Sheet-metal plants that build cabinets, ducts and appliance housings set thousands of small blind rivets a shift. Picking up each rivet and loading it by hand takes longer than setting it. A builder of rivet feeders wants an automatic feed riveting gun for its cabinets: a one-hand gun that sets a rivet, gets rid of the spent mandrel and is handed the next rivet without the operator's other hand.

The feeder is fixed. It gives gun air through a 6 mm tube, up to three switched air lines at 6 bar for 4 mm tube, and single rivets blown body first through a tube 11 mm outside and 9 mm inside. It needs a 24 V PNP signal, through an M8 three-pole cable plug, that changes when the trigger is worked.

The gun hangs from a balancer with a 4 mm hook. Spent mandrels must not fall on the work. The operator must be able to shut off the gun's air at the gun. Plant fitters change worn parts with ordinary tools. This is a mid-priced product: plants compare it with hand-loaded guns, but pay for output.

| Need | Target or limit |
|---|---|
| Yearly volume | 600 |
| Rivets | ISO 15977, 3.2 mm, 6 to 10 mm long |
| Pull at 6 bar, the builder's standard power class | 8.5 kN |
| Pulling stroke | at least 18 mm |
| Output | at least 20 rivets a minute |
| Gun air | 5 to 7 bar |
| Mass without hoses | at most 2.5 kg |
| Length at rest, without hoses | at most 250 mm |
| Feeding gear while a rivet is set | at least 9 mm behind the nose tip |
| Finger force on the trigger | at most 15 N |
| Surroundings | indoor shop, 10 to 35 °C |

**Design reasoning**

**Three seconds for each rivet**

Twenty rivets a minute leaves 3 s to place a rivet, pull it, clear the mandrel and fetch the next. The pull is specified at 6 bar, but the air may reach 7, so the load path is sized for 10 kN. At 5 bar the weak point is not strength but whether the valve still shifts.

**8.5 kN from shop air, held in one hand**

A plain air piston on the nose would need 8500 / 0.6 = 14,200 mm², or 134 mm across, which nobody can hold up to a panel. An electric screw pulling at 67 mm/s delivers 8500 × 0.067 = 570 W at the jaws; that means a motor, a reducer and a supply the feeder does not give.

I use air over oil. An 80 mm air piston sits below the hand and drives a 13 mm rod up through the grip into oil. The oil acts on a 28 mm pull piston with a 16 mm rod, 415 mm². At 6 bar the air piston gives about 2.95 kN, so the oil reaches 2950 / 133 = 22 MPa and pulls 9.2 kN. The return springs take 0.4 kN at full stroke, which leaves 0.3 kN for seal drag. The air piston's 62.5 mm becomes 62.5 × 133 / 415 = 20 mm at the jaws.

Two nested springs return both pistons. Their 270 N at home becomes 270 × 133 / 415 = 86 N on the air piston.

**Keeping the piston force out of a plastic grip**

The grip should be moulded, warm to the hand and light. If it were the link between air cylinder and head, 3.5 kN would work on creeping nylon at every rivet. So the force runs in metal. The top cover bears upward on a lip in the air chamber. A ring nut clamps the cover to the collar of a steel oil tube, and the tube screws into the head. The lip's contact ring, 77 to 79 mm across, sees about 14 MPa. The grip only locates: a deck pilots the tube, a rubber cushion takes up growth and creep, and a dowel stops the head turning.

**Oil at 265 bar**

At 7 bar the oil reaches 265 bar. The 7075 head has a 5 mm wall round its 28 mm bore, with 90 MPa at the bore. The 42CrMo4 oil tube is thinnest at its thread root round the rod seal, where the hoop stress is about 185 MPa. The pull rod's neck, 8.7 mm with a 4 mm bore, carries 10,000 / 47 = 213 MPa.

Warm oil needs room. About 22 cm³, with what fills the hollow rod, grows by 22 × 0.0007 × 25 = 0.39 cm³ over 25 K, or 0.9 mm of pull stroke. The pull piston's rear stop therefore stands at 21 mm, so that the air piston's bumper ends the stroke and the end cap does not take the full pull. But 0.3 mm of squeeze in the rubber uses up the last 0.1 mm; that must be worked out and the stop moved back.

**A light trigger 86 mm above its valve**

Air has to get under the air piston. The main valve lies across the grip's foot, and a floating 6 mm tube carries its air down through the piston. Pushing that spool by finger would mean about 20 N of air force at 6 bar, plus drag. Instead the trigger opens a tyre-type valve that vents pilot air from the spool's large end. The ends are 6.5 and 9 mm across, so at 5 bar air opens the spool with 33 × 0.5 = 17 N and shuts it with 15 N. I estimate O-ring drag at 9 N, with light squeeze and grease.

A steel screw in the trigger stands 0.8 mm from a 1.5 mm inductive sensor and swings away when the trigger is pulled. That is the feeder's signal.

**Handing the rivet to the nose**

A magazine on the gun adds weight and needs refilling. A single swinging arm can bring a rivet in front of the nose, but the mandrel, 25 mm or longer, must enter endwise, so the last movement has to be straight. I put two tong-like arms on a slide.

The slide runs 60 mm. Out, the flange of an 8 mm rivet stands about 38 mm ahead of the tip, leaving room for the mandrel. On the way back the mandrel threads into the nosepiece, and a fixed wedge spreads the arms by 18° each. Parked, the nest faces pass the 22.5 mm nose housing with nearly 5 mm to spare.

The slide is a bought miniature rail beside the head, driven by a 10 mm air cylinder. In line with the head, the 163 mm rail would break the length limit. The cylinder returns with 40 N; the two rollers on the wedge need about 2 × 10 × 0.6 = 12 N, before friction.

The nosepiece has a 3.2 mm funnel for the mandrel's point. It is no wider than the rivet body, so the tip still backs the flange.

**Where the mandrels go**

A bottle on the gun would add weight and need emptying. An air ejector in the rear cap sucks the broken mandrel through the hollow pull piston into a 10 mm hose. The feeder must shut off ejector air during the pull.

**Making 600 a year**

Most pieces are round, so they are turned, with milling where needed. The cylinder bores are honed and hard anodised for their seals; the rods are hardened, ground and chromed. Grip (PA6-GF30, walls of about 3 mm) and trigger (acetal) are moulded with about 1° of draft, and their cross holes are drilled. Clamps, mount, carriage and arms are milled; brackets and nut plate are laser cut flat. Jaws, rail, cylinder, swivel with shut-off sleeve, fittings and seals are bought.

**Assembly and service**

Valves and trigger go into the grip, then the feed tube and air chamber. The head is set on top, and the oil tube is screwed into it from below with a long hexagon key. Top cover, ring nut, air piston and base cap follow through the chamber's open foot. Oil is filled and bled at the head's top. Pulling head, jaws, loader and nose follow, and the air fittings come last; the arm screws are tightened on a gauge pin standing in the nosepiece. For new jaws a fitter unscrews the nose housing with a 22 mm spanner, spreads the lower arm a little further by hand to draw the housing out past it, slides back a sprung lock and unscrews the jaw guide.

The loader's tubes, the ejector and mandrel hoses and the signal lead run back into one fabric sleeve. The rivet tube arches over the gun.

**Check against the brief**

- Volume: the processes suit 600 a year. Cost: not costed.
- Rivets, 6 to 10 mm: to be tested. The springs hold the nest shut with only about 2.4 N, so a rivet blown too hard can throw it open; the feeder's blow must be throttled. Mandrels must be pointed.
- Pull, 8.5 kN: to be tested. The calculation leaves 0.3 kN for seal drag. The tightest place is the nosepiece's end face, 8500 / 15 = 570 MPa, and 670 MPa at 7 bar. That is high even for tempered 42CrMo4, whose yield must be specified above it, though a 3.2 mm rivet's mandrel should break well before it.
- Stroke: met, 20 mm against 18, while the oil is full. There is no reservoir, so leakage shortens it until someone tops up.
- Output: to be tested. The pull takes 0.3 s and the loader 0.2 s each way at 300 mm/s.
- Air, 5 to 7 bar: to be tested. The static stresses at 7 bar are worked out above; pressure life and spool movement at 5 bar are open.
- Mass: estimated at 2.0 kg, and nearer 2.2 kg when the pieces are added up. Met against 2.5 kg; to be weighed.
- Length: met, 224 mm against 250, from coupling to nose tip.
- Feeding gear: met, 10.5 mm behind the tip against 9.
- Trigger: about 10 × 13.5 / 17 = 8 N low on the blade, but over 15 N where the finger's lever arm is under 9 mm, as at mid-blade. The valve must therefore sit closer to the trigger's pivot. Valve force to be tested.
- Temperature: the oil's room for 25 K above filling at 20 °C isn't shown until the bumper's squeeze is counted. At 10 °C the stroke is still 19.6 mm. The oil's warming in steady work is to be tested.
- Feeder connections and air shut-off: met, with a 6 mm coupling, shut-off sleeve, three 4 mm fittings, rivet pipe and M8 socket. The sensor's range on a 2.5 mm screw end must be measured; under 0.8 mm, the target must be wider.
- Balancer hook: met for hooks with an inside radius of 5 mm or more. The eye goes through 8 mm of metal, and in a 4.5 mm hole 4 mm wire would pass only with an inside radius above 16 mm. The hole is therefore 6 mm, which brings that radius down to (4² + 2²) / (2 × 2) = 5 mm. It leaves the eye a thinner rim, 1.8 mm at the least, but that carries only the gun's 22 N.
- Spent mandrels: led away by hose; the suction is to be tested.
- Ordinary tools: met for jaws, nosepiece and the air piston's seals. The pull rod's oil seal sits behind a pressed ring, which needs a puller thread first. With two plain holes the base cap would need a pin spanner, so it has a 27 mm hexagon in its hollow underside, for the same socket as the ring nut; that adds about 10 g.

Other weak spots: the loader stands about 62 mm out on one side, and the air inlet below it about 74 mm, so the gun cannot work close along a wall there. Stood on its base, it tips at about 9° by estimate, and a tug on the hoses could drop it off a bench onto someone's foot. The operating instructions must therefore say to leave it hanging from the balancer; the hazard stays open until a wider foot is drawn. The head's cross holes raise the stress locally, to about 3 × 90 = 270 MPa, and need a pressure life test; before that the fatigue life must be worked out, and the wall thickened there if need be.

design.py (build123d, millimetres) builds the pieces and their assembly, and ends with product, the parts list, where each made piece names the folder of its shop programs. Its other words: bodies: what moves as one, the first standing still; joins: how the copies of a body hold; joints: a tree, each at 0 in the pose drawn; holds_by: the pair that keeps a setting, or hand, or load; lifted: off the floor for this move; stops: copies that meet at the end of a range; followers: pushed along until they touch; springs: their two ends; cables: drawn only; order: each copy with the way it comes from, and how far; show: about six seconds of the product at work; yearly: how many are made in a year; spec: the ratings, loads, sizes and flows of such a product; drives: what moves each axis; tools: tool points with their payload; tolerances: datums, sizes and fits that matter, by piece. Part 1 of 4:

FILE: design.py
"""Automatic feed riveting gun: an air-over-oil pistol riveter with a rivet loader clamped to its head."""

import functools
import math
from collections import namedtuple

from build123d import *


# ---------------------------------------------------------------- frames
# Head and loader pieces are sized in u (along the nose, from the oil tube's axis), y and w (square to the nose, upward).
AXIS_Z = 234  # where the nose axis crosses the oil tube's axis
TILT = 9  # the nose points upward
ROLL = 15  # the loader is clamped on the head at this angle
ARM_OPEN = 18  # each loader arm, parked on the wedge
ARM_SPARE = 7.5  # a finger spreads it so much further, to clear a jam
PIVOT_Y, PIVOT_W = -53, 8.5

HEAD = Pos(0, 0, AXIS_Z) * Rot(0, -TILT, 0)
LOADER = HEAD * Rot(-ROLL, 0, 0)
ARM = {s: LOADER * Pos(0, PIVOT_Y, s * PIVOT_W) * Rot(s * ARM_OPEN, 0, 0) * Pos(0, -PIVOT_Y, -s * PIVOT_W) for s in (1, -1)}
TO_X, TO_BACK, TO_Y, TO_SIDE, DOWN = Rot(0, 90, 0), Rot(0, -90, 0), Rot(-90, 0, 0), Rot(90, 0, 0), Rot(180, 0, 0)  # turn z that way
BARREL = HEAD * TO_X  # round head pieces: z is u, x is -w

# ---------------------------------------------------------------- turned contours
# A contour is a start along the axis and its steps: (diameter, end, chamfer at its start, chamfer at its end).
# A pair of diameters is a cone, and a third number after them the radius of a crown.
Turned = namedtuple("Turned", "outer inner threads", defaults=(None, ()))
Thread = namedtuple("Thread", "male d pitch start end")
COARSE = {2.5: 0.45, 3: 0.5, 4: 0.7, 5: 0.8, 6: 1}
G18, G18_PITCH = 9.73, 0.907  # ISO 228 G1/8
G14, G14_PITCH = 13.16, 1.337  # ISO 228 G1/4

# ---------------------------------------------------------------- air drive
AIR_BORE, AIR_STROKE = 80, 62.5
CHAMBER_D, CHAMBER_H, CHAMBER_STEP = 86, 92, 56
FLANGE_R, LUG_R, LUG_H, BOLT_XY = 44, 6.6, 8, 32.5
FLOOR_Z, PISTON_TOP, BUMPER_T, BUMPER_D, AIR_SEAL_D = 10, 20.5, 2, 27, 73
CAP_THREAD, CAP_SEAT = 82, 5.5
COVER_TOP, COVER_T, NUT_TOP = 98, 7, 94
LIP_D, LIP_Z = 77, 89  # the top cover bears on this lip of the chamber, so no air force passes through the grip
RAM_D, RAM_FOOT, RAM_TOP, RAM_BORE, RAM_FLOOR = 13, 18.5, 110, 8.5, 38  # intensifier rod, hollow for lightness
NUT_BOTTOM, NUT_LIP, NUT_AF = PISTON_TOP + BUMPER_T + AIR_STROKE, 2.5, 27
TUBE_D, TUBE_FOOT, TUBE_SHANK, TUBE_COLLAR, TUBE_KEY = 22, 88, 17.5, 25, 8  # the ring nut clamps the cover to the oil tube's collar, steel on metal
SOCKET_DEPTH, SOCKET_D, SOCKET_THREAD, SOCKET_CORE = 29.5, 16, 8, 10  # the oil tube's seat under the head
SOCKET_Z = AXIS_Z - SOCKET_DEPTH
TUBE_TOP, TUBE_GLAND = SOCKET_Z + SOCKET_CORE, 1.15  # its nose bears on the socket's floor, round an O-ring
RAM_SEAL_D, RAM_SEAL_Z = 18, 94
FEED_Y, FEED_D, FEED_FOOT, FEED_TOP = -22, 6, 11.5, 104
FEED_SOCKET_D, FEED_SOCKET_Z, FEED_LEAD_IN, FEED_COLLAR_D, FEED_COLLAR_TOP = 8.5, 104.3, 11.4, 9, 102.3  # the feed tube floats in an O-ring and follows the piston
SLEEVE_PIN_Y, SLEEVE_PIN_Z = -30, 94.6  # one dowel clocks the valve sleeve and the top cover to the grip
FEED_BUSH_D, FEED_BUSH_H, FEED_GLAND = 9, 4, 6.6
VENT_XY, VENT_D = (26, 6), 6
POCKET_D, POCKET_R, POCKET_DEPTH = 20, 25, 6  # they lighten the air piston
POCKETS = [(POCKET_R * math.cos(math.radians(a)), POCKET_R * math.sin(math.radians(a))) for a in range(10, 300, 60)]

CHAMBER = Turned((0, ((CHAMBER_D - 3, CHAMBER_D, 1.5), 1.5), (CHAMBER_D, CHAMBER_STEP), ((CHAMBER_D, CHAMBER_D + 1), CHAMBER_STEP + 0.5), (CHAMBER_D + 1, 72),
                  ((CHAMBER_D + 1, 106), CHAMBER_H - LUG_H), (106, CHAMBER_H)),
                 (0, (CAP_THREAD, CAP_SEAT - 1.5), (CAP_THREAD + 0.4, CAP_SEAT), (AIR_BORE, LIP_Z, 0.5, 0), (LIP_D, CHAMBER_H, 0, 0.5)), [Thread(False, CAP_THREAD, 1, 0, CAP_SEAT - 1.5)])
BASE_CAP = Turned((0.3, (CAP_THREAD, CAP_SEAT, 0.6, 0), (AIR_BORE - 0.1, 7), (AIR_BORE - 2.4, 9), (AIR_BORE - 0.1, FLOOR_Z, 0, 0.3)),
                  (0.3, (66, 6, 0.5, 0), (0, FLOOR_Z)), [Thread(True, CAP_THREAD, 1, 0.3, CAP_SEAT)])
TOP_COVER = Turned((LIP_Z - 3, (AIR_BORE - 0.1, LIP_Z, 0.4, 0.4), (LIP_D - 0.1, COVER_TOP, 0, 0.6)),
                   (LIP_Z - 3, (71, COVER_TOP - COVER_T - 2, 0.3, 0), ((71, 67), COVER_TOP - COVER_T), (33, NUT_TOP, 0.5, 0), (TUBE_D + 0.1, COVER_TOP, 0, 0.5)))
AIR_PISTON = Turned((FLOOR_Z, (AIR_BORE - 0.3, 11.3, 0.3, 0), (AIR_SEAL_D, 15.3), (AIR_BORE - 0.3, 16.5), (AIR_BORE - 3, 19.2), (AIR_BORE - 0.3, PISTON_TOP, 0, 0.3)),
                    (FLOOR_Z, (67, FEED_FOOT), ((13.6, 6.6), FEED_FOOT + 3.5), (6.6, RAM_FOOT - 1.2), (10, RAM_FOOT), (RAM_D + 0.05, PISTON_TOP, 0, 0.3)))
RAM = Turned((RAM_FOOT, (RAM_D, RAM_TOP - 3, 0.4, 0), ((RAM_D, RAM_D - 2), RAM_TOP)), (RAM_FOOT, (6, RAM_FOOT + 11), (5, RAM_FOOT + 14), (0, RAM_FLOOR), (RAM_BORE, RAM_TOP)),
             [Thread(False, 6, 1, RAM_FOOT, RAM_FOOT + 11)])
OIL_TUBE = Turned((TUBE_FOOT, (TUBE_D, COVER_TOP, 0.6, 0), (TUBE_COLLAR, 100.5), ((TUBE_COLLAR, TUBE_SHANK), 102), (TUBE_SHANK, SOCKET_Z - 1.5, 0, 0.75), (SOCKET_D - 1.4, SOCKET_Z + 0.5), (SOCKET_D, TUBE_TOP - 3.5, 0, 0.7), (SOCKET_D - 1.4, TUBE_TOP, 0, 0.2)),
                  (TUBE_FOOT, (RAM_SEAL_D, RAM_SEAL_Z + 4.5, 0.4, 0), (RAM_D + 1, 198), ((RAM_D + 1, TUBE_KEY), 199.1), (TUBE_KEY, TUBE_TOP - TUBE_GLAND), (12, TUBE_TOP)),
                  [Thread(True, TUBE_D, 1, TUBE_FOOT, COVER_TOP - 2), Thread(True, SOCKET_D, 1, SOCKET_Z + 0.5, TUBE_TOP - 3.5)])
ROD_GUIDE = Turned((NUT_BOTTOM + NUT_LIP, (RAM_SEAL_D - 0.04, RAM_SEAL_Z, 0.3, 0.3)), (NUT_BOTTOM + NUT_LIP, (RAM_D + 0.06, RAM_SEAL_Z, 0.5, 0)))
RING_NUT = Turned((NUT_BOTTOM, ((NUT_AF, 31.4), NUT_BOTTOM + 1.3), (31.4, NUT_TOP - 1.3), ((31.4, NUT_AF), NUT_TOP)),
                  (NUT_BOTTOM, (RAM_D + 1, NUT_BOTTOM + NUT_LIP, 0.3, 0), (TUBE_D + 0.4, NUT_BOTTOM + NUT_LIP + 2), (TUBE_D, NUT_TOP)),
                  [Thread(False, TUBE_D, 1, NUT_BOTTOM + NUT_LIP + 2, NUT_TOP)])
FEED_TUBE = Turned((FEED_FOOT, (FEED_D, FEED_TOP, 0.4, 0.3)), (FEED_FOOT, (3.6, FEED_TOP)))
FEED_COLLAR = Turned((COVER_TOP, (FEED_COLLAR_D, 100.8, 0.2, 0), (FEED_SOCKET_D - 0.3, FEED_COLLAR_TOP, 0, 0.2)), (COVER_TOP, (FEED_D + 0.1, FEED_COLLAR_TOP)))  # it stands on the top cover

# ---------------------------------------------------------------- grip and trigger
WALL, DRAFT = 3, 1
PLATE_TOP = COVER_TOP + WALL
GRIP_TOP_W = -21.5  # the rim, just clear of the head
DECK_Z, CUSHION_D, CUSHION_T = 202, 23, 3  # a deck pilots the oil tube and the trigger valve; a rubber ring on it takes up the nylon's growth and creep
KEY_X, KEY_FOOT, KEY_BOSS_D, KEY_BOSS_TOP = -24, 203, 8, 207.5  # a dowel in the head enters a slot here, and keys it against turning
VALVE_X, VALVE_Z, VALVE_BORE = 17.5, 109, 16
INLET_BOSS_D, OUTLET_BOSS_D, BOSS_FOOT, INLET_Y, OUTLET_Y = 18.6, 21, 12.5, -42, 28
DOME_HOLES = [(-5, 110, 2.5), (2.5, 108, 1.5)]  # y, z and diameter
SILENCER_PITCH, SILENCER_H, PORE_R = 1.5, 8, 5
DOME_X, DOME_R, DOME_Z, DOME_BLEND, FOOT_BLEND = 27, 15.5, 108, 3, 1.5
LABEL_X, LABEL_Z, LABEL_H, LABEL_W, LABEL_DEPTH = 17.5, 139, 36, 10, 0.8
TRIGGER_U, TRIGGER_W, TRIGGER_HALF, TRIGGER_SWING = 23.5, -29.5, 6.5, 12
TRIGGER_X, _, TRIGGER_Z = (HEAD * Pos(TRIGGER_U, 0, TRIGGER_W)).position
SLOT_HALF = TRIGGER_HALF + 0.3
# sections: height on the oil tube's axis, lean, rear x, front x, half width
GRIP_ROWS = [(99, 0, -16.2, 33.2, 17.3), (118, 0, -15.8, 33, 17), (138, 0, -15.3, 32.7, 16.7), (158, 0, -14.8, 32.4, 16.4), (173, 1, -14.6, 32.2, 16.2),
             (185, 3, -15.6, 32, 16.1), (195, 5, -19.5, 31, 16), (203, 7, -26, 29.7, 16), (209, TILT, -33, 28.8, 16), (213.5, TILT, -40, 28.2, 16)]
CHIN_X, CHIN_HALF, CHIN_FRONT_R, CHIN_EDGE = 5, 15.4, 28.6, 1.5  # the chin guards the trigger
CHIN_ROWS = [(z, 0, CHIN_X - reach, CHIN_X + reach, CHIN_HALF) for z, reach in ((166, 46), (180, 45.5), (190, 43), (200, 36), (210, 32), (220, 31))]
CHIN_UNDERSIDE, CHIN_TIP = [(12, 165.6), (52, 193.6)], 42
LOWER_CORE_ROWS = [(CHAMBER_H - 1, 0, -13.3, 30.3, 14.4), (186, 0, -11.7, 28.7, 13.2), (DECK_Z - WALL, 0, -11.4, 27.3, 12.9)]
DECK_ROWS = [(190, 0, -14.2, 31, 15.8), (DECK_Z, 0, -13.9, 30, 15.5)]
UPPER_CORE_ROWS = [(196, 5, -16.5, 23, 11.8), (204, 7, -22.5, 24.2, 12.3), (210, TILT, -29, 25.3, 12.7), (214.5, TILT, -35, 26.3, 13)]
SLOT_FLOOR = [(26, 178.7), (46, 192.7)]
SCREW_BOSS_D = 10  # under the flange
BLADE_CENTRE, BLADE_R, BLADE_T, BLADE_CROWN, BLADE_END = (55, -29), 26.5, 3.4, 1.6, 43  # the trigger is sized in u and w
CHEEK_Y, CHEEK_EDGE = 4, [(21, -32), (27, -37)]
PAD_U, PAD_W, PAD_L = 24.7, -43.4, 5.2  # where the trigger meets its valve's pin
WING_U, WING_T, WING_GAP = (21, 29.5), 2.7, 0.6
TRIGGER_PLAY, HEEL_U = 3, 18.55  # its heel meets the head only after the valve has shut
STRIKER_Y, STRIKER_W, STRIKER_BLOCK, STRIKER_TOP = -11.5, -18.6, (-14.3, -8.7), -16.2

# ---------------------------------------------------------------- valves (z of the main valve's pieces is y)
SPOOL_STROKE, SMALL_BORE, LARGE_BORE = 6.5, 6.5, 9  # the large end has twice the small end's area, so the spool shuts as firmly as it opens
SMALL_GLAND, LARGE_GLAND = SMALL_BORE - 2.7, LARGE_BORE - 2.7  # air alone moves the spool: its O-rings are lightly squeezed, and greased
SPOOL_NOSE, SPOOL_END, SLEEVE_END, EXHAUST_Y = -27.3, -8.5, 10, -14.6
SLEEVE_D, PLUG_THREAD, PLUG_TOP, PLUG_SLOT, PLUG_BYPASS = VALVE_BORE - 0.1, 10, 13, 1.5, 1.5
DUCT_Y, DUCT_BORE, SLEEVE_AF = (-16.6, 17.5), 14.5, 12  # the exhaust runs along the sleeve's two flats, inside a duct that ends at the silencer
SLEEVE_PIN_FLOOR = VALVE_Z - SLEEVE_PIN_Z - 10.5
PORT_RELIEF, PORT_RAMP = 2.4, 1  # the spool's O-ring passes the feed port in a ramped relief
PILOT_D, PILOT_FOOT, PILOT_TOP = 5, 113.6, 191.5
PILOT_BODY_D, PILOT_BODY_Z, PILOT_BODY_H, CORE_Z, CORE_SEAT, CORE_THREAD = 12.6, 186.5, 15, 195, 5.2, 6
VALVE_SLEEVE = Turned((INLET_Y, (SLEEVE_D, DUCT_Y[0], 0.3, 0), (DUCT_BORE - 0.05, SLEEVE_END, 0, 0.6)),
                      (INLET_Y, (G18, INLET_Y + 7), (8.8, INLET_Y + 9), (SMALL_BORE - 2, SPOOL_NOSE), (SMALL_BORE, FEED_Y - PORT_RELIEF), ((SMALL_BORE, SMALL_BORE + 1), FEED_Y - PORT_RELIEF + PORT_RAMP),
                       (SMALL_BORE + 1, FEED_Y + PORT_RELIEF - PORT_RAMP), ((SMALL_BORE + 1, SMALL_BORE), FEED_Y + PORT_RELIEF), (SMALL_BORE, -17.8), ((SMALL_BORE, LARGE_BORE), -16.3),
                       (LARGE_BORE, -3), ((LARGE_BORE, PLUG_THREAD - 0.5), -2), (PLUG_THREAD - 0.5, 3), (PLUG_THREAD, SLEEVE_END)),
                      [Thread(False, G18, G18_PITCH, INLET_Y, INLET_Y + 7), Thread(False, PLUG_THREAD, 0.5, 3, SLEEVE_END)])
EXHAUST_DUCT = Turned((DUCT_Y[0], (SLEEVE_D, DUCT_Y[1], 0, 0.3)), (DUCT_Y[0], (DUCT_BORE, DUCT_Y[1])))
SPOOL = Turned((SPOOL_NOSE, (SMALL_BORE - 0.08, -26.3, 0.6, 0), (SMALL_GLAND, -24.3), (SMALL_BORE - 0.08, -23.3), (SMALL_BORE - 2.5, -12.5), (LARGE_BORE - 0.08, -11.5), (LARGE_GLAND, -9.5), (LARGE_BORE - 0.08, SPOOL_END, 0, 0.3)),
               (SPOOL_NOSE, (0.6, SPOOL_NOSE + 2), (2, SPOOL_END)))
VALVE_PLUG = Turned((SPOOL_END + SPOOL_STROKE, (4.5, 3.8, 0.3, 0), (PLUG_THREAD, SLEEVE_END - 1.5, 0.4, 0), (PLUG_THREAD - 0.8, SLEEVE_END), (SLEEVE_AF - 0.5, PLUG_TOP, 0, 0.4)),
                    (SPOOL_END + SPOOL_STROKE, (2, 1.5), (0, PLUG_TOP)), [Thread(True, PLUG_THREAD, 0.5, 3.8, SLEEVE_END - 1.5)])
PILOT_TUBE = Turned((PILOT_FOOT, (PILOT_D, PILOT_TOP, 0.3, 0.3)), (PILOT_FOOT, (2.6, PILOT_TOP)), [Thread(True, PILOT_D, 0.5, PILOT_FOOT, PILOT_FOOT + 4)])
PILOT_BODY = Turned((PILOT_BODY_Z, (PILOT_BODY_D, PILOT_BODY_Z + PILOT_BODY_H, 0.4, 0.4)), (PILOT_BODY_Z, (PILOT_D + 0.1, PILOT_TOP), (2.5, CORE_Z), (0, PILOT_BODY_Z + PILOT_BODY_H)))

# ---------------------------------------------------------------- head (z of these pieces is u)
OIL_BORE, PULL_ROD, PULL_STROKE = 28, 16, 20
PULL_OVERRUN = 1  # room for the oil to warm, so that the air piston's bumper ends the stroke and not the end cap
PULL_TRAVEL = PULL_STROKE + PULL_OVERRUN
BARREL_D, HEAD_REAR, HEAD_FRONT, NECK_D, NOSE_THREAD, CAP_M = 38, -62, 38, 30, 26, 31
KEEL_U, KEEL_HALF, KEEL_W, STUB_D, STUB_W, KEEL_BLANK = (-35.5, 18), 14, GRIP_TOP_W + 0.5, 23.5, -31.5, 67
FRONT_CLAMP_U, REAR_CLAMP_U, CLAMP_T = 22, -44, 8
BORE_END, PISTON_FRONT, PISTON_REAR, PISTON_TAIL, PISTON_VENT_U = 10, 7, -16, -20, -10  # the vent keeps the ejector's air out of the oil
# The two O-rings behind the piston's U-cup seal the ejector's air, but bear the oil's 265 bar should the cup fail with the vent choked:
# the piston's has a back-up ring, and the end cap's is 90 Shore behind a close pilot
RING_GROOVE_U, RING_GROOVE_D, RING_ROOM, BACKUP_T = PISTON_REAR + 1, OIL_BORE - 2.5, 2, 1
ROD_FLATS_U, ROD_SHOULDER, ROD_END, ROD_AF, WASHER_T = 49.6, 53.4, 62, 13, 1.6  # the pulling head is tightened against the rod's shoulder, which preloads their thread
SEAL_RING_D, SEAL_HEEL, BUSH_U, SCRAPER_U, SCRAPER_D = 27, 16, 18, 26, 22
OIL_PORT_X, OIL_PORT_D, BLEED_U, BLEED_FLAT, ELBOW_U, ELBOW_FLAT = 2.75, 3.5, 3.5, 18, -50.5, 18.3
SENSOR_D, SENSOR_L, SENSOR_U, SENSOR_Y, SENSOR_W = 4, 12, 18.7, -10.8, -17.8  # set to the striker with a feeler gauge on the finished gun
SENSOR_SCREW_U, LEAD_SLOT, LEAD_SLOT_U = 12.5, 3, (-1, 5.5)  # a set screw from the far side holds it
SPRING_SEAT, INNER_SEAT, CAP_REAR, CAP_D, CAP_AF = -79, PISTON_REAR - 1.4, -83, 32, 30
EJECTOR_D, EJECTOR_SEAT, EJECTOR_REAR, EJECTOR_FRONT, EJECTOR_FEED_U, EJECTOR_FEED_D, THROAT_D = 15.2, 12, CAP_REAR - 14, PISTON_TAIL - PULL_TRAVEL, -50, 2, 5
NOZZLE_D, NOZZLE_SEAT, NOZZLE_FRONT, NOZZLE_BORE, FUNNEL_D, FUNNEL_ANGLE = 7, -48, -5, 3.5, 6.5, 60  # the funnel catches the spent mandrel
PULLER_U, PULLER_FRONT, PULLER_D, PULLER_AF = 55, 77, 15, 13
LOCK_U, GUIDE_U, TOOTH_W, TOOTH_H, GUIDE_D, GUIDE_AF = 63, 66.5, 3, 1.5, 18, 16
CONE_U, GUIDE_FRONT, CONE_D, CONE_SLOPE = 79, 94.5, 14, 0.2
JAW_FRONT, JAW_L, JAW_BORE, JAW_TRAVEL, JAW_ANGLE, JAW_BEVEL, JAW_GAP = 94, 12, 1.7, 2.5, 120, 0.6, 0.1  # drawn shut
JAW_TEETH, JAW_PITCH, JAW_TOOTH, JAW_HALF = 6, 1, 0.3, 4.2
JAW_LIFT = JAW_TRAVEL * CONE_SLOPE
BUFFER_U, PUSHER_U, PUSHER_TAIL = 66, 77, ROD_END - JAW_TRAVEL - 1  # its tail stays in the rod's bore
NOSE_D, NOSE_CONE_U, NOSE_FRONT, TIP_U, TIP_D, TIP_AF, TIP_BORE = 22.5, 94, 100.5, 109, 6, 11, 2.2
NOSE_AF, NOSE_HEXAGON = 22, (40, 47)  # a spanner of this size swings clear of the wedge
MOUTH_D, MOUTH_ANGLE = 3.2, 60  # the nosepiece's funnel finds the mandrel's point; it is no wider than the rivet's body, so the tip backs the flange
# the jaws' bevels, as they stand open, meet the axis here
TAIL_APEX = JAW_FRONT - JAW_TRAVEL - JAW_BEVEL * (CONE_D / 2 - CONE_SLOPE * (JAW_FRONT - CONE_U) + JAW_LIFT)
PUSHER_APEX = JAW_FRONT - JAW_L - JAW_TRAVEL + JAW_BEVEL * (CONE_D / 2 - CONE_SLOPE * (JAW_FRONT - JAW_L - CONE_U) + JAW_LIFT)

HEAD_BODY = Turned((HEAD_REAR, (BARREL_D, KEEL_U[0], 0.5, 0), (KEEL_BLANK, KEEL_U[1]), (NECK_D + 3, FRONT_CLAMP_U, 0, 0.3), (NECK_D, FRONT_CLAMP_U + CLAMP_T, 0, 0.4), (NOSE_THREAD - 1.4, 32), (NOSE_THREAD, HEAD_FRONT, 0, 0.5)),
                   (HEAD_REAR, (CAP_M + 0.5, HEAD_REAR + 3.7, 0.3, 0), (CAP_M, HEAD_REAR + 7.7), (CAP_M + 0.4, HEAD_REAR + 9.2), (OIL_BORE, PISTON_FRONT, 0.6, 0),
                    (SEAL_RING_D, BORE_END), (24, SEAL_HEEL, 0.3, 0), (PULL_ROD + 0.3, BUSH_U), (18, SCRAPER_U, 0, 0.3), (SCRAPER_D, HEAD_FRONT)),
                   [Thread(False, CAP_M, 1, HEAD_REAR + 3.7, HEAD_REAR + 7.7), Thread(True, NOSE_THREAD, 1, 32, HEAD_FRONT)])
SEAL_RING = Turned((PISTON_FRONT, (SEAL_RING_D + 0.06, BORE_END, 0, 0.5)), (PISTON_FRONT, (PULL_ROD + 2, BORE_END)))
# The piston's tail centres both return springs, so that they stay off the bore. Its O-ring alone touches the nozzle.
PULL_PISTON = Turned((PISTON_TAIL, (EJECTOR_D, INNER_SEAT, 0.4, 0), (20.1, PISTON_REAR, 0.3, 0), (OIL_BORE - 0.2, RING_GROOVE_U, 0.3, 0), (RING_GROOVE_D, RING_GROOVE_U + BACKUP_T + RING_ROOM),
                      (OIL_BORE - 0.2, -11.2), (OIL_BORE - 3, -8.6), (OIL_BORE - 0.2, -7.3), (20, -1.3), (21.2, PISTON_FRONT, 0, 0.5),
                      (PULL_ROD, 49), ((PULL_ROD, PULL_ROD - 1), 50), (PULL_ROD - 1, ROD_SHOULDER), (10, PULLER_U - 0.2), (8.7, PULLER_U + 1.8), (10, ROD_END, 0, 0.6)),
                     (PISTON_TAIL, (NOZZLE_D + 0.4, PISTON_TAIL + 1.2, 0.3, 0), (NOZZLE_D + 2.5, PISTON_TAIL + 3.2), (NOZZLE_D + 0.4, 23.5), (4, ROD_END)), [Thread(True, 10, 1, PULLER_U + 1.8, ROD_END)])
END_CAP = Turned((CAP_REAR, (CAP_D, HEAD_REAR - 2, 0.6, 0), (BARREL_D - 0.4, HEAD_REAR, 0.4, 0), (CAP_M + 0.45, HEAD_REAR + 1.3), (CAP_M - 2, HEAD_REAR + 3.3), (CAP_M, HEAD_REAR + 7.5, 0, 0.5)),
                 (CAP_REAR, (EJECTOR_SEAT, SPRING_SEAT, 0, 0.3), (26.5, HEAD_REAR + 7.5)), [Thread(True, CAP_M, 1, HEAD_REAR + 3.3, HEAD_REAR + 7.5)])
# A barb for the 10 x 8 mandrel hose; inside it the diffuser, the mixing bore, the air chamber and the nozzle's seat.
EJECTOR_BODY = Turned((EJECTOR_REAR, ((8, 9.5), EJECTOR_REAR + 5), (8.6, CAP_REAR - 1), (EJECTOR_SEAT + 0.04, SPRING_SEAT, 0.5, 0), (EJECTOR_D, EJECTOR_FRONT, 0, 0.5)),
                      (EJECTOR_REAR, ((7, THROAT_D), EJECTOR_REAR + 15), (THROAT_D, NOZZLE_SEAT - 4), (THROAT_D + 1, NOZZLE_SEAT), (NOZZLE_D - 0.03, EJECTOR_FRONT, 0, 0.3)))
EJECTOR_NOZZLE = Turned((NOZZLE_SEAT - 6, (THROAT_D - 0.2, NOZZLE_SEAT), (NOZZLE_D, NOZZLE_FRONT, 0.3, 0.1)),
                        (NOZZLE_SEAT - 6, (NOZZLE_BORE, NOZZLE_FRONT - (FUNNEL_D - NOZZLE_BORE) / 2 / math.tan(math.radians(FUNNEL_ANGLE / 2))), ((NOZZLE_BORE, FUNNEL_D), NOZZLE_FRONT)))
PULLING_HEAD = Turned((PULLER_U, (PULLER_D, PULLER_FRONT, 0.3, 0.6)), (PULLER_U, (10, 63.2), (9, 64.8), (4, BUFFER_U), (10.5, PULLER_FRONT, 0, 0.3)),
                      [Thread(False, 10, 1, PULLER_U, 63.2), Thread(True, PULLER_D, 1, GUIDE_U + TOOTH_H + 0.5, PULLER_FRONT)])
JAW_GUIDE = Turned((GUIDE_U, (GUIDE_D, GUIDE_FRONT - 3), ((GUIDE_D, 13), GUIDE_FRONT)),
                   (GUIDE_U, (PULLER_D + 0.2, GUIDE_U + 3.5), (PULLER_D, PULLER_FRONT + 0.2), (CONE_D, CONE_U), ((CONE_D, CONE_D - 2 * CONE_SLOPE * (GUIDE_FRONT - CONE_U)), GUIDE_FRONT)),
                   [Thread(False, PULLER_D, 1, GUIDE_U + 3.5, PULLER_FRONT + 0.2)])
JAW_PUSHER = Turned((PUSHER_TAIL, (3.8, PUSHER_U, 0.3, 0), (10.2, PUSHER_APEX - JAW_BEVEL * 5.1), ((10.2, 3.6), PUSHER_APEX - JAW_BEVEL * 1.8)), (PUSHER_TAIL, (2.6, PUSHER_APEX - JAW_BEVEL * 1.8)))
NOSE_HOUSING = Turned((FRONT_CLAMP_U + CLAMP_T + 0.3, (30, NOSE_HEXAGON[0], 0.5, 0.5), (25, NOSE_HEXAGON[1], 0, 0.5), (NOSE_D, NOSE_CONE_U), ((NOSE_D, 14.4), NOSE_FRONT)),
                      (FRONT_CLAMP_U + CLAMP_T + 0.3, (NOSE_THREAD, HEAD_FRONT - 1.5), (NOSE_THREAD + 0.4, HEAD_FRONT), (19, 92.5), ((19, 14), 95.5), (10, NOSE_FRONT)),
                      [Thread(False, NOSE_THREAD, 1, FRONT_CLAMP_U + CLAMP_T + 0.3, HEAD_FRONT - 1.5), Thread(False, 10, 1, 95.5, NOSE_FRONT)])
NOSEPIECE = Turned((TAIL_APEX + JAW_BEVEL * 1.5, ((3, 6), TAIL_APEX + JAW_BEVEL * 3), (6, 95.2), (10, NOSE_FRONT - 1.5, 0.6, 0), (8.6, NOSE_FRONT), (12.6, 103, 0, 0.5), (TIP_D, TIP_U, 0, 0.3)),
                   (TAIL_APEX + JAW_BEVEL * 1.5, (TIP_BORE, TIP_U - (MOUTH_D - TIP_BORE) / 2 / math.tan(math.radians(MOUTH_ANGLE / 2))), ((TIP_BORE, MOUTH_D), TIP_U)),
                   [Thread(True, 10, 1, 95.2, NOSE_FRONT - 1.5)])

Spring = namedtuple("Spring", "wire outer coils free fitted tension", defaults=(0,))  # an extension spring is wound with so many newtons of initial tension
RETURN_SPRING = Spring(2.8, 26, 10.5, 99, PISTON_REAR - SPRING_SEAT)  # with the inner one 270 N at home, which resets both pistons; both are shot-peened
INNER_SPRING = Spring(2, 19.6, 15, 110, INNER_SEAT - SPRING_SEAT)  # wound the other way
LOCK_SPRING = Spring(0.9, 17.2, 2.5, 15, LOCK_U - PULLER_U)
PUSHER_SPRING = Spring(1, 9.5, 4, 16, PUSHER_U - BUFFER_U - 1)
ARM_SPRING = Spring(0.5, 6, 19, 17.4, 32, 1.1)  # over its hooks
REAR_ARM_SPRING = Spring(0.75, 7.8, 17.5, 21.1, 35, 3.7)  # its hooks are wound small, to the posts' grooves; the two springs hold the nest shut with 2.4 N

# ---------------------------------------------------------------- loader (x of these pieces is u)
LOADER_STROKE = 60
RAIL_Y, RAIL_W, RAIL_H, RAIL_U, RAIL_PITCH, RAIL_HOLE_U = -52, 14, 5.2, (-103, 60), 30, -99  # MGW7 wide miniature rail
BLOCK_L, BLOCK_W, BLOCK_Y, BLOCK_GAP, BLOCK_HOLES, BLOCK_U = 31.2, 25, -43, 1.9, (10, 19), (-17.6, 13.6)  # MGW7C blocks
MOUNT_U, MOUNT_Y, MOUNT_HALF, MOUNT_FLANGE, MOUNT_WEB, MOUNT_PADS = (REAR_CLAMP_U + CLAMP_T, 37), -30, 13, 3.5, 5, (-27, 21.6)
LEDGE_H, LEDGE_T, LEDGE_HOLE = 1.5, 2, (1, -42)  # the blocks' datum edge, and the small hole in it
FRONT_BOLT_Y, FRONT_BOLT_W, REAR_BOLT_Y, REAR_BOLT_W = -36.5, 9.5, -36.5, 4.5
CAM_BOLT_U, CAM_BOLT_W, CAM_BOLT_Y, CAM_T, CAM_ROOT = FRONT_CLAMP_U + CLAMP_T / 2, 6, -35, 5, (31, 11)  # the wedge's root is wider, for its screws
CAM_PINS, PIN_DEPTH, REAR_PIN_W = ((CAM_BOLT_U, 12), (34, 8)), 3.5, 10  # dowels, as u and length, locate the wedge and both clamps on the mount
PLUG_Y, PLUG_W, PLUG_M, FOOT_HALF = -24.9, -6.8, 10, 13  # the sensor's M8 socket, in the rear clamp's foot
BRACKET_T, SLIT = 2, 1.5
EAR_Y, EAR_W, EAR_R, EAR_HOLE = -14, 31, 4.5, 6
EAR_OUTLINE = [(-1.8, 28), (EAR_Y + 2, EAR_W + 5.2), (EAR_Y - 4, EAR_W + 4.2)]
FRONT_RING_R, FRONT_PINCH_Y, FRONT_PINCH_HALF = 18, 23, 5.5
REAR_RING_R, COMB_HALF, COMB_TOP, REAR_PINCH_W, COMB_NOTCHES = 21.3, 10, 32, 25.5, ((-6, 31.2), (5, 31.6))
CYL_Y, CYL_W, CYL_TUBE, CYL_CAP, CYL_CAP_L, CYL_AF, CYL_L, CYL_NOSE, CYL_ROD, CYL_TURN = -51, 21, 11, 16, 10.5, 14, 104, 10, 4, 37
CARRIAGE_U, PLATE_T, LUG_GAP, SPACER_HALF, SPACER_KEY, COVER_SHEET = RAIL_U[1], 3.5, 6, 3.5, 0.8, 1
FORK_U = CARRIAGE_U + PLATE_T
FRONT_PLATE_U = FORK_U + LUG_GAP
CARRIAGE_Y, CARRIAGE_HALF, CARRIAGE_BOLTS = (-60, -37), 13.5, (-56.5, -41)
COVER_HALF, PLATE_HOLE = 10.8, (-55, 11.5)
SPRING_ROOM_Y = -42.5  # the rear plate ends here, beside the rear arm spring
TONGUE_U, TONGUE_T, TONGUE_HALF, TONGUE_BOLTS, NUT_PLATE_T, NUT_PLATE_HALF = 46, 4.5, 5.5, (51, 57), 4, 9
ARM_U, ARM_Y, ARM_W, ARM_LUG_R, TAIL_Y, TAIL_U = (48, 88), (-31, -22), (1.6, 11), 4.8, -26.5, FORK_U + 0.05
TENON_U, TENON_Y, JAW_BOLT_W, JAW_FACE = (74.3, 80.7), -27, 5.4, 0.1
JAW_BOLT_U = sum(TENON_U) / 2
POST_U, POST_W, POST_HEAD_Y, POST_NUT_Y, SPRING_Y, SPARE_HOLE_U = 84, 8.5, -44, -36, -34.2, 72
ANCHOR_U, ANCHOR_W, ANCHOR_Y, ANCHOR_GROOVE, ANCHOR_EAR = 59.4, 10.5, -35, 2.5, 2.6  # the rear spring's posts
ROLLER_U, ROLLER_W, ROLLER_D, ROLLER_T = 52, 4.75, 8.5, 4
CAM_HALF = round(PIVOT_W + (TAIL_Y - ROLLER_T / 2 - PIVOT_Y) * math.sin(math.radians(ARM_OPEN)) + (ROLLER_W - PIVOT_W) * math.cos(math.radians(ARM_OPEN)) - ROLLER_D / 2, 2)
CAM_TIP, CAM_KNEE, CAM_KNEE_R = 85.5, 72, 45
PIPE_ANGLE, PIPE_AIM, PIPE_SEAT, PIPE_END, PIPE_D = 33, 86.5, 12.5, 52, 10
# The rivets are ISO 15977, 3.2 x 6 to 3.2 x 10. A narrow way keeps their bodies down; the mandrel swings out through a slot that is longer than it
PIPE_BORE, PIPE_MOUTH, PIPE_TAPER, RIVET_WAY, WAY_END, PIPE_SLOT = 7.2, 9.2, 24, 7.4, -4, (5, 25.5)
TUBE_GRIP = 14  # the rivet tube, 9 inside, is stretched so far over the pipe
NEST_FRONT = 96.3
RECEIVER_HALF, RECEIVER_BEVEL, RECEIVER_PROFILE = 7.5, 1.5, [(75.5, JAW_FACE), (NEST_FRONT, JAW_FACE), (NEST_FRONT, 2), (95, 3.5), (81.3, 13), (78.4, 13), (72.2, 3.4)]
STEM_FRONT, STEM_TOP, STEM_STEP_Y, SLOT_END_U = 84, 8.7, -17, 80
NEST_BALL, NEST_DEPTH, VEE_DEPTH, VEE_ANGLE = 8, 3.5, 1.73, 120  # shut, the vees are 3 across, so the springs pinch the rivet's body
UPPER_BED, REAR_BED = [(66, NEST_DEPTH), (82, NEST_DEPTH)], [(68, NEST_DEPTH), (74.7, NEST_DEPTH)]  # the flange's round beds, as u and depth
LOWER_BED = [(83.5, NEST_DEPTH), (86.5, NEST_DEPTH), (94, 1.5)]  # its ramp turns the body into the vee
MAGNET_U, MAGNET_D, MAGNET_DEPTH, REST_DEPTH = 79.1, 4, 2.8, 1.34  # the magnet draws the mandrel into a small vee, on the nose axis
FINGER_HALF, FINGER_T, FINGER_STEM, FINGER_STEP_Y, FINGER_BEVEL = 5.5, 6, 88.5, -14, 3.5
STOP_U, STOP_T, STOP_R, STOP_BEND, STOP_BOLT = NEST_FRONT + 0.2, 2, 3.75, 4, (85, -10)
PIPE = ARM[1] * Pos(PIPE_AIM, 0, 0) * Rot(0, PIPE_ANGLE - 90, 0)  # z runs up the rivet's way

ROLLER = Turned((0.1, ((7.6, ROLLER_D, ROLLER_D / 2), ROLLER_T / 2), ((ROLLER_D, 7.6, ROLLER_D / 2), ROLLER_T - 0.1)), (0.1, (4.05, ROLLER_T - 0.1)))
ROD_NUT_AF = 9.5
ROD_NUT = Turned((FORK_U, (11, FORK_U + 4.5, 0.3, 0.4)), (FORK_U, (CYL_ROD, FORK_U + 4.5)), [Thread(False, CYL_ROD, 0.7, FORK_U, FORK_U + 4.5)])
INLET_PIPE = Turned((PIPE_SEAT, (PIPE_D, PIPE_END, 0.2, 0.1)), (PIPE_SEAT, (PIPE_BORE, PIPE_END - PIPE_TAPER), ((PIPE_BORE, PIPE_MOUTH), PIPE_END)))

# ---------------------------------------------------------------- air inlet
SWIVEL_Y, SWIVEL_SIZE, SLIDE_X, SLIDE_STROKE, PLUG_X, COUPLER_X, COUPLER_END = -61, 19, (-7, -26), 11, -30, -47, -116

UP = (Align.CENTER, Align.CENTER, Align.MIN)


# ================================================================ helpers
def corners(contour, bore=False):
    """A contour's corners as (diameter, z, radius of the crown that leads there)."""
    z, out, sign = contour[0], [], 2 if bore else -2
    for d, end, *breaks in contour[1:]:
        first, last, *crown = d if isinstance(d, tuple) else (d, d)
        a, b = breaks or (0, 0)
        points = [(first + sign * a, z, 0), (first, z + a, 0), (last, end - b, crown[0] if crown else 0), (last + sign * b, end, 0)]
        for p in points:
            if not out or math.dist(p[:2], out[-1][:2]) > 1e-9:
                out.append(p)
        z = end
    return out


def half_section(piece):
    """The face that a turned piece is revolved from."""
    outer = corners(piece.outer)
    inner = corners(piece.inner, True) if piece.inner else [(0, outer[0][1], 0), (0, outer[-1][1], 0)]
    ring = outer + inner[::-1] + outer[:1]
    edges = []
    for a, b in zip(ring, ring[1:]):
        p, q = Vector(a[0] / 2, 0, a[1]), Vector(b[0] / 2, 0, b[1])
        if b[2]:
            bulge = b[2] - math.sqrt(b[2] ** 2 - (q - p).length ** 2 / 4)
            edges.append(Edge.make_three_point_arc(p, (p + q) / 2 + Vector((q - p).Z, 0, (p - q).X).normalized() * bulge, q))
        else:
            edges.append(Edge.make_line(p, q))
    return Face(Wire(edges))


def turned(piece):
    with BuildPart() as part:
        revolve(half_section(piece), Axis.Z)
    return part.part


def hole(at, along, d, depth):
    """The room of a flat-ended hole."""
    return Solid.make_cylinder(d / 2, depth, Plane(at, z_dir=along))


def tapped(at, along, d, depth, pitch=None, beyond=1.5):
    """The room of a blind thread, and of its core hole beyond it."""
    return hole(at, along, d, depth) + hole(at, along, round(d - (pitch or COARSE[d]), 1), depth + beyond)


def flats(across, start, end):
    """The rooms of two spanner flats, on +y and -y."""
    return [Solid.make_box(80, 20, end - start, Plane((-40, y, start))) for y in (across / 2, -across / 2 - 20)]


def hexagon(across, start, end):
    with BuildPart() as bar:
        with BuildSketch(Plane.XY.offset(start)):
            RegularPolygon(across / 2, 6, major_radius=False)
        extrude(amount=end - start)
    return bar.part


def knurl(d, start, end, count):
    """The rooms of a straight knurl."""
    with BuildPart() as grooves:
        with BuildSketch(Plane.XY.offset(start)):
            with PolarLocations(d / 2, count):
                Rectangle(1.5 * d / count, 1.5 * d / count, rotation=45)
        extrude(amount=end - start)
    return grooves.part


def inside_corners(sketch):
    """The corners of a sketch's outline in which a cutter leaves its radius."""
    face = sketch.faces()[0]
    probes = [Vector(0.05 * math.cos(k * math.pi / 12 + 0.1), 0.05 * math.sin(k * math.pi / 12 + 0.1)) for k in range(24)]
    return [v for v in face.outer_wire().vertices() if sum(face.is_inside(Vector(v) + p) for p in probes) > 13]


def side_plane(y):
    """A sketch plane in x and z at that y; it extrudes toward -y."""
    return Plane.XZ.offset(-y)


def oval(z, lean, rear, front, half, fullness=2.6):
    """A section of the grip: a full ellipse on a plane that leans with the head."""
    points = []
    for k in range(24):
        c, s = math.cos(k * math.pi / 12), math.sin(k * math.pi / 12)
        reach = (abs(c) ** fullness + abs(s) ** fullness) ** (-1 / fullness)
        x = (rear + front) / 2 - (front - rear) / 2 * c * reach
        points.append(Vector(x, -half * s * reach, z + x * math.tan(math.radians(lean))))
    return Wire([Edge.make_spline(points, periodic=True, parameters=list(range(25)))])


def flange_outline():
    """The chamber's circle, drawn out to a lug at each of the four screws."""
    reach = BOLT_XY * math.sqrt(2)
    spread = math.degrees(math.acos((FLANGE_R - LUG_R) / reach))
    polar = lambda r, a: Vector(r, 0).rotate(Axis.Z, a)
    edges = []
    for a in (45, 135, 225, 315):
        lug = [polar(reach, a) + polar(LUG_R, a + k * spread) for k in (-1, 0, 1)]
        rim = [polar(FLANGE_R, b) for b in (a - spread, a + spread, a + 45, a + 90 - spread)]
        edges += [Edge.make_line(rim[0], lug[0]), Edge.make_three_point_arc(*lug), Edge.make_line(lug[2], rim[1]), Edge.make_three_point_arc(*rim[1:])]
    return Face(Wire(edges))


BOLTS = [(sx * BOLT_XY, sy * BOLT_XY) for sx in (1, -1) for sy in (1, -1)]
BOLT_Z = PLATE_TOP - 0.6


# ================================================================ air drive
def make_air_chamber():
    with BuildPart() as chamber:
        revolve(half_section(CHAMBER), Axis.Z)
        extrude(flange_outline(), amount=CHAMBER_H, dir=(0, 0, 1), mode=Mode.INTERSECT)
        add([tapped((x, y, CHAMBER_H), (0, 0, -1), 5, 9) for x, y in BOLTS], mode=Mode.SUBTRACT)
    return chamber.part


def make_base_cap():
    with BuildPart() as cap:
        revolve(half_section(BASE_CAP), Axis.Z)
        add(hexagon(NUT_AF, 0.5, 7))  # in the hollow underside, for the ring nut's socket
    return cap.part


def make_top_cover():
    with BuildPart() as cover:
        revolve(half_section(TOP_COVER), Axis.Z)
        with Locations((VALVE_X, FEED_Y, COVER_TOP)):
            Hole(FEED_D / 2 + 0.5)
        with Locations((VALVE_X, SLEEVE_PIN_Y, COVER_TOP)):
            Hole(1.8, COVER_TOP - SLEEVE_PIN_Z + 0.6)
        with Locations((*VENT_XY, COVER_TOP)):
            Hole(VENT_D / 2)
    return cover.part


def make_air_piston():
    with BuildPart() as piston:
        revolve(half_section(AIR_PISTON), Axis.Z)
        with Locations(Location((VALVE_X, FEED_Y, FEED_FOOT), (180, 0, 0))):  # gland for the feed tube
            CounterBoreHole(FEED_D / 2 + 0.2, FEED_BUSH_D / 2, FEED_GLAND)
        with Locations(*[(x, y, PISTON_TOP) for x, y in POCKETS]):
            Hole(POCKET_D / 2, POCKET_DEPTH)
    return piston.part


def make_piston_bumper():
    with BuildPart() as bumper:
        with BuildSketch():
            Circle(BUMPER_D / 2)
            Circle(RAM_D / 2 + 0.25, mode=Mode.SUBTRACT)
        extrude(amount=BUMPER_T)
    return bumper.part


def make_intensifier_rod():
    return turned(RAM)


def make_oil_tube():
    with BuildPart() as tube:
        revolve(half_section(OIL_TUBE), Axis.Z)
        add(hexagon(TUBE_KEY, RAM_TOP, TUBE_TOP), mode=Mode.SUBTRACT)  # for a long key, from below
    return tube.part


def make_rod_guide():
    return turned(ROD_GUIDE)


def make_ring_nut():
    with BuildPart() as nut:
        revolve(half_section(RING_NUT), Axis.Z)
        add(hexagon(NUT_AF, NUT_BOTTOM, COVER_TOP), mode=Mode.INTERSECT)
    return nut.part


def make_feed_tube():
    return turned(FEED_TUBE)


def make_feed_collar():
    return turned(FEED_COLLAR)


def make_head_cushion():
    return sleeve(TUBE_SHANK + 0.5, CUSHION_D, CUSHION_T)


# ================================================================ grip and trigger
def dome(less=0):
    """The swelling at the grip's foot, round the main valve."""
    r = DOME_R - less
    with BuildPart() as swelling:
        with BuildSketch(Plane.XZ):
            with BuildLine():
                foot = CHAMBER_H - 1 if less else COVER_TOP + 1
                Polyline((0, DOME_Z + r), (0, foot), (r + 0.3, foot), (r, DOME_Z))
                RadiusArc((r, DOME_Z), (0, DOME_Z + r), -r)
            make_face()
        revolve(axis=Axis.Z)
    return Pos(DOME_X, 0, 0) * Rot(0, 0, 180) * swelling.part


def above_grip():
    return HEAD * Solid.make_box(300, 200, 100, Plane((-150, -100, GRIP_TOP_W)))

@functools.cache
def grip_skin():
    """The grip's outside: flange, column, chin, dome and the two valve bosses."""
    with BuildPart() as chin:
        add(Solid.make_loft([oval(*row, 2) for row in CHIN_ROWS]))
        with BuildSketch(Plane.XZ):
            Polygon(*CHIN_UNDERSIDE, (CHIN_UNDERSIDE[1][0], 230), (CHIN_UNDERSIDE[0][0], 230), align=None)
        extrude(amount=30, both=True, taper=DRAFT, mode=Mode.INTERSECT)
        add([HEAD * Solid.make_cone(CHIN_FRONT_R, CHIN_FRONT_R + 0.5, 30, Plane((BLADE_CENTRE[0], 0, BLADE_CENTRE[1]), x_dir=(1, 0, 0), z_dir=(0, s, 0))) for s in (1, -1)], mode=Mode.SUBTRACT)  # its front follows the trigger
        fillet([e for e in chin.edges(Select.LAST) if e.length > 20 and abs(e.center().Y) > 1], CHIN_EDGE)
        with BuildSketch(Plane.XY.offset(CHIN_UNDERSIDE[0][1])):  # a blunt tip
            Polygon((CHIN_TIP, 0), (CHIN_TIP - 0.4, -20), (60, 0), (CHIN_TIP - 0.4, 20), align=None)
        extrude(amount=40, mode=Mode.SUBTRACT)
    with BuildPart() as recess:  # for the label
        with BuildSketch(side_plane(-8)):
            with Locations((LABEL_X, LABEL_Z)):
                SlotOverall(LABEL_H, LABEL_W, rotation=90)
        extrude(amount=12)
        add(Pos(0, LABEL_DEPTH, 0) * Solid.make_loft([oval(*row) for row in GRIP_ROWS]), mode=Mode.SUBTRACT)
    with BuildPart() as column:
        add(Solid.make_loft([oval(*row) for row in GRIP_ROWS]))
        add(dome())
        fillet(column.edges(Select.NEW), DOME_BLEND)
        add(recess.part, mode=Mode.SUBTRACT)
    with BuildPart() as skin:
        extrude(Pos(0, 0, CHAMBER_H) * flange_outline(), amount=PLATE_TOP - CHAMBER_H + 1, dir=(0, 0, 1))
        with BuildSketch(Plane.YZ):  # the top falls to both sides, for draft
            fall = 50 * math.tan(math.radians(DRAFT))
            Polygon((-50, CHAMBER_H), (50, CHAMBER_H), (50, PLATE_TOP - fall), (0, PLATE_TOP), (-50, PLATE_TOP - fall), align=None)
        extrude(amount=60, both=True, mode=Mode.INTERSECT)
        fillet([e for e in skin.edges() if e.bounding_box().min.Z > COVER_TOP and e.bounding_box().size.Y > 1], 0.9)
        add(column.part)
        fillet(skin.edges(Select.NEW), FOOT_BLEND)
        add(chin.part)
        for end, d in ((INLET_Y, INLET_BOSS_D), (OUTLET_Y, OUTLET_BOSS_D)):
            add(Solid.make_cone(d / 2, d / 2 + 0.5, abs(end) - 2, Plane((VALVE_X, end, VALVE_Z), z_dir=(0, -end, 0))))
        with BuildSketch(side_plane(INLET_Y + 4)):  # the inlet boss's foot
            with Locations((VALVE_X, PLATE_TOP + 1)):
                Rectangle(BOSS_FOOT, 5)
        extrude(amount=30, dir=(0, 1, 0), taper=-0.6)
        add(above_grip(), mode=Mode.SUBTRACT)
    return skin.part


@functools.cache
def grip_lower_room():
    """What the lower core forms: the flange's underside, the dome, the column and the deck's two pilot holes."""
    with BuildPart() as room:
        with BuildSketch(Plane.XY.offset(CHAMBER_H - 1)):
            add(flange_outline())
            offset(amount=-WALL)
            with Locations(*BOLTS):
                Circle(SCREW_BOSS_D / 2, mode=Mode.SUBTRACT)
        extrude(amount=COVER_TOP - CHAMBER_H + 1, taper=DRAFT)
        add(Solid.make_loft([oval(*row) for row in LOWER_CORE_ROWS], ruled=True))
        add(dome(WALL))
        add([hole((x, 0, DECK_Z - WALL), (0, 0, 1), d + 0.3, WALL) for x, d in ((0, TUBE_SHANK), (VALVE_X, PILOT_BODY_D))])
    return room.part


@functools.cache
def grip_upper_room():
    """What the upper core forms: the room over the deck, the hollow of the tail and the trigger's slot."""
    with BuildPart() as hollow:
        add(Solid.make_loft([oval(*row) for row in UPPER_CORE_ROWS]))
        add(Solid.make_loft([oval(*row) for row in DECK_ROWS]), mode=Mode.SUBTRACT)
        with BuildSketch(Plane.XY.offset(KEY_BOSS_TOP)):
            with Locations((KEY_X, 0)):
                Circle(KEY_BOSS_D / 2)
        extrude(amount=-12, taper=-DRAFT, mode=Mode.SUBTRACT)
        with BuildSketch(Plane.XY.offset(KEY_BOSS_TOP)):
            with Locations((KEY_X, 0)):
                SlotOverall(4.5, 3.2)
        extrude(amount=KEY_FOOT - KEY_BOSS_TOP - 0.8, taper=0.6)
    with BuildPart() as slot:
        with BuildSketch(Plane.YZ.offset(22)):
            Polygon((-SLOT_HALF + 0.15, 178), (SLOT_HALF - 0.15, 178), (SLOT_HALF + 0.3, 225), (-SLOT_HALF - 0.3, 225), align=None)
        extrude(amount=24)
        with BuildSketch(Plane.XZ):
            Polygon((20, SLOT_FLOOR[0][1]), *SLOT_FLOOR, (SLOT_FLOOR[1][0], 230), (20, 230), align=None)
        extrude(amount=20, both=True, mode=Mode.INTERSECT)
    return [hollow.part, slot.part]


@functools.cache
def make_grip():
    with BuildPart() as grip:
        add(grip_skin())
        add(grip_lower_room(), mode=Mode.SUBTRACT)
        for room in grip_upper_room():
            add(room, mode=Mode.SUBTRACT)
        add(hole((VALVE_X, INLET_Y, VALVE_Z), (0, 1, 0), VALVE_BORE, DUCT_Y[1] + 0.5 - INLET_Y), mode=Mode.SUBTRACT)
        add(hole((VALVE_X, OUTLET_Y, VALVE_Z), (0, -1, 0), VALVE_BORE - SILENCER_PITCH, OUTLET_Y), mode=Mode.SUBTRACT)
        add(hole((VALVE_X, OUTLET_Y, VALVE_Z), (0, -1, 0), VALVE_BORE, SILENCER_H + 1), mode=Mode.SUBTRACT)  # the silencer's thread
        add(hole((VALVE_X, FEED_Y, CHAMBER_H), (0, 0, 1), FEED_COLLAR_D + 0.5, VALVE_Z - CHAMBER_H), mode=Mode.SUBTRACT)
        add(hole((VALVE_X, SLEEVE_PIN_Y, CHAMBER_H), (0, 0, 1), 3.1, VALVE_Z - CHAMBER_H), mode=Mode.SUBTRACT)
        add([Pos(x, y, BOLT_Z) * turned(Turned((-10, (5.5, -2.85), ((5.5, 11.2), 0), (11.2, 1)))) for x, y in BOLTS], mode=Mode.SUBTRACT)  # countersunk
        add([hole((DOME_X + DOME_R + 1, y, z), (-1, 0, 0), d, 8) for y, z, d in DOME_HOLES], mode=Mode.SUBTRACT)
        add(hole((TRIGGER_X, -20, TRIGGER_Z), (0, 1, 0), 1.95, 40), mode=Mode.SUBTRACT)
    return grip.part


@functools.cache
def trigger_moulding():
    (rear, front), (centre_u, centre_w), (outer, inner) = WING_U, BLADE_CENTRE, STRIKER_BLOCK
    under, roof, slope = GRIP_TOP_W + WING_GAP, GRIP_TOP_W + WING_T, math.tan(math.radians(DRAFT))
    with BuildPart() as wing:  # it carries the striker screw
        with BuildSketch(Plane.YZ.offset(rear)):
            Polygon((outer, under), (-CHEEK_Y - 1, under), (-CHEEK_Y - 1, roof), (inner, roof), (inner, STRIKER_TOP - 1), (inner - 1, STRIKER_TOP), (outer, STRIKER_TOP), align=None)
        extrude(amount=front - rear, taper=DRAFT)
    with BuildPart() as trigger:
        with BuildSketch(Plane.XZ):  # two cheeks carry the pin
            Polygon((rear, roof), *CHEEK_EDGE, (centre_u - BLADE_R - 1, roof), align=None)
        extrude(amount=TRIGGER_HALF + 1, both=True)
        add(trigger_hollow(), mode=Mode.SUBTRACT)
        with BuildSketch(Plane.XY.offset(centre_w)):  # the crowned blade
            with BuildLine():
                apex, edge, half = centre_u - BLADE_R, centre_u - BLADE_R - BLADE_CROWN, TRIGGER_HALF + 0.2
                ThreePointArc((edge, -half), (apex, 0), (edge, half))
                Polyline((edge, half), (apex - BLADE_T, half), (apex - BLADE_T, -half), (edge, -half))
            make_face()
        revolve(axis=Axis((centre_u, 0, centre_w), (0, 1, 0)))
        with BuildSketch(Plane.XZ):  # its two ends
            tip = Vector(centre_u, centre_w) - Vector(40, 0).rotate(Axis.Z, BLADE_END)
            Polygon((rear, roof), (rear, tip.Y), (tip.X, tip.Y), BLADE_CENTRE, (centre_u, roof - slope * (centre_u - rear)), align=None)
        extrude(amount=20, both=True, mode=Mode.INTERSECT)
        with BuildSketch(Plane.XY):  # draft on its sides
            Polygon((rear, -TRIGGER_HALF), (rear + 20, 20 * slope - TRIGGER_HALF), (rear + 20, TRIGGER_HALF - 20 * slope), (rear, TRIGGER_HALF), align=None)
        extrude(amount=-60, mode=Mode.INTERSECT)
        with BuildSketch(Plane.YZ.offset(PAD_U)):  # the pad over the valve's pin
            with Locations((0, PAD_W)):
                Rectangle(3, 4)
        extrude(amount=PAD_L, taper=-DRAFT)
        with BuildSketch(Plane.YZ.offset(rear)):  # the heel
            with Locations((0, GRIP_TOP_W + WING_T / 2)):
                Rectangle(6, WING_T - 0.2)
        extrude(amount=rear - HEEL_U, dir=(-1, 0, 0), taper=DRAFT)
        add(wing.part)
    return trigger.part


def trigger_hollow():
    """The room between the trigger's cheeks."""
    with BuildPart() as room:
        with BuildSketch(Plane.YZ.offset(WING_U[0])):
            with Locations((0, GRIP_TOP_W)):
                Rectangle(2 * CHEEK_Y, 18, align=(Align.CENTER, Align.MAX))
        extrude(amount=8, taper=DRAFT)
    return room.part


def make_trigger():
    with BuildPart() as trigger:
        add(trigger_moulding())
        add(hole((TRIGGER_U, -10, TRIGGER_W), (0, 1, 0), 2.1, 20), mode=Mode.SUBTRACT)
        add(hole((WING_U[0], STRIKER_Y, STRIKER_W), (1, 0, 0), 2.5, WING_U[1] - WING_U[0]), mode=Mode.SUBTRACT)
    return trigger.part


# ================================================================ valves
def make_valve_sleeve():
    with BuildPart() as sleeve:  # its y points down
        revolve(half_section(VALVE_SLEEVE), Axis.Z)
        add([Rot(0, 0, 90) * flat for flat in flats(SLEEVE_AF, DUCT_Y[0], SLEEVE_END)], mode=Mode.SUBTRACT)
        add(hole((0, VALVE_Z - FEED_SOCKET_Z, FEED_Y), (0, 1, 0), FEED_SOCKET_D, SLEEVE_D), mode=Mode.SUBTRACT)
        with Locations(Location((0, SLEEVE_D / 2, FEED_Y), (-90, 0, 0))):
            CounterSinkHole(1.75, FEED_LEAD_IN / 2, SLEEVE_D / 2, 90)
        add(hole((0, SLEEVE_PIN_FLOOR, SLEEVE_PIN_Y), (0, 1, 0), 2.97, SLEEVE_D), mode=Mode.SUBTRACT)
        add(hole((0, 0, 0), (0, -1, 0), PILOT_D, SLEEVE_D), mode=Mode.SUBTRACT)
        add(hole((-SLEEVE_D, 0, EXHAUST_Y), (1, 0, 0), 3, 2 * SLEEVE_D), mode=Mode.SUBTRACT)
    return sleeve.part


def make_exhaust_duct():
    with BuildPart() as duct:
        revolve(half_section(EXHAUST_DUCT), Axis.Z)
        add(hole((0, 0, 0), (0, -1, 0), PILOT_D + 0.2, SLEEVE_D), mode=Mode.SUBTRACT)
    return duct.part


def make_spool():
    return turned(SPOOL)


def make_valve_plug():
    with BuildPart() as plug:
        revolve(half_section(VALVE_PLUG), Axis.Z)
        add(hole((0, -5, 0), (0, 1, 0), PLUG_BYPASS, 10), mode=Mode.SUBTRACT)  # pilot air passes while the spool rests on the stem
        with Locations((0, 0, PLUG_TOP)):  # for a screwdriver, through the silencer's hole
            Box(20, PLUG_SLOT, 2 * PLUG_SLOT, mode=Mode.SUBTRACT)
    return plug.part


def make_pilot_tube():
    return turned(PILOT_TUBE)


def make_trigger_valve_body():
    with BuildPart() as body:
        revolve(half_section(PILOT_BODY), Axis.Z)
        with Locations((CORE_SEAT + 5, 0, CORE_Z)):
            Box(10, 20, 30, mode=Mode.SUBTRACT)
        add(tapped((CORE_SEAT, 0, CORE_Z), (-1, 0, 0), CORE_THREAD, 4, 0.75, 4.5), mode=Mode.SUBTRACT)
    return body.part


# ================================================================ head
SOCKET = BARREL.inverse() * Pos(0, 0, SOCKET_Z)  # in the head's own coordinates; z runs up the oil tube
KEY_DEPTH = KEY_FOOT + 10.5 - SOCKET_Z
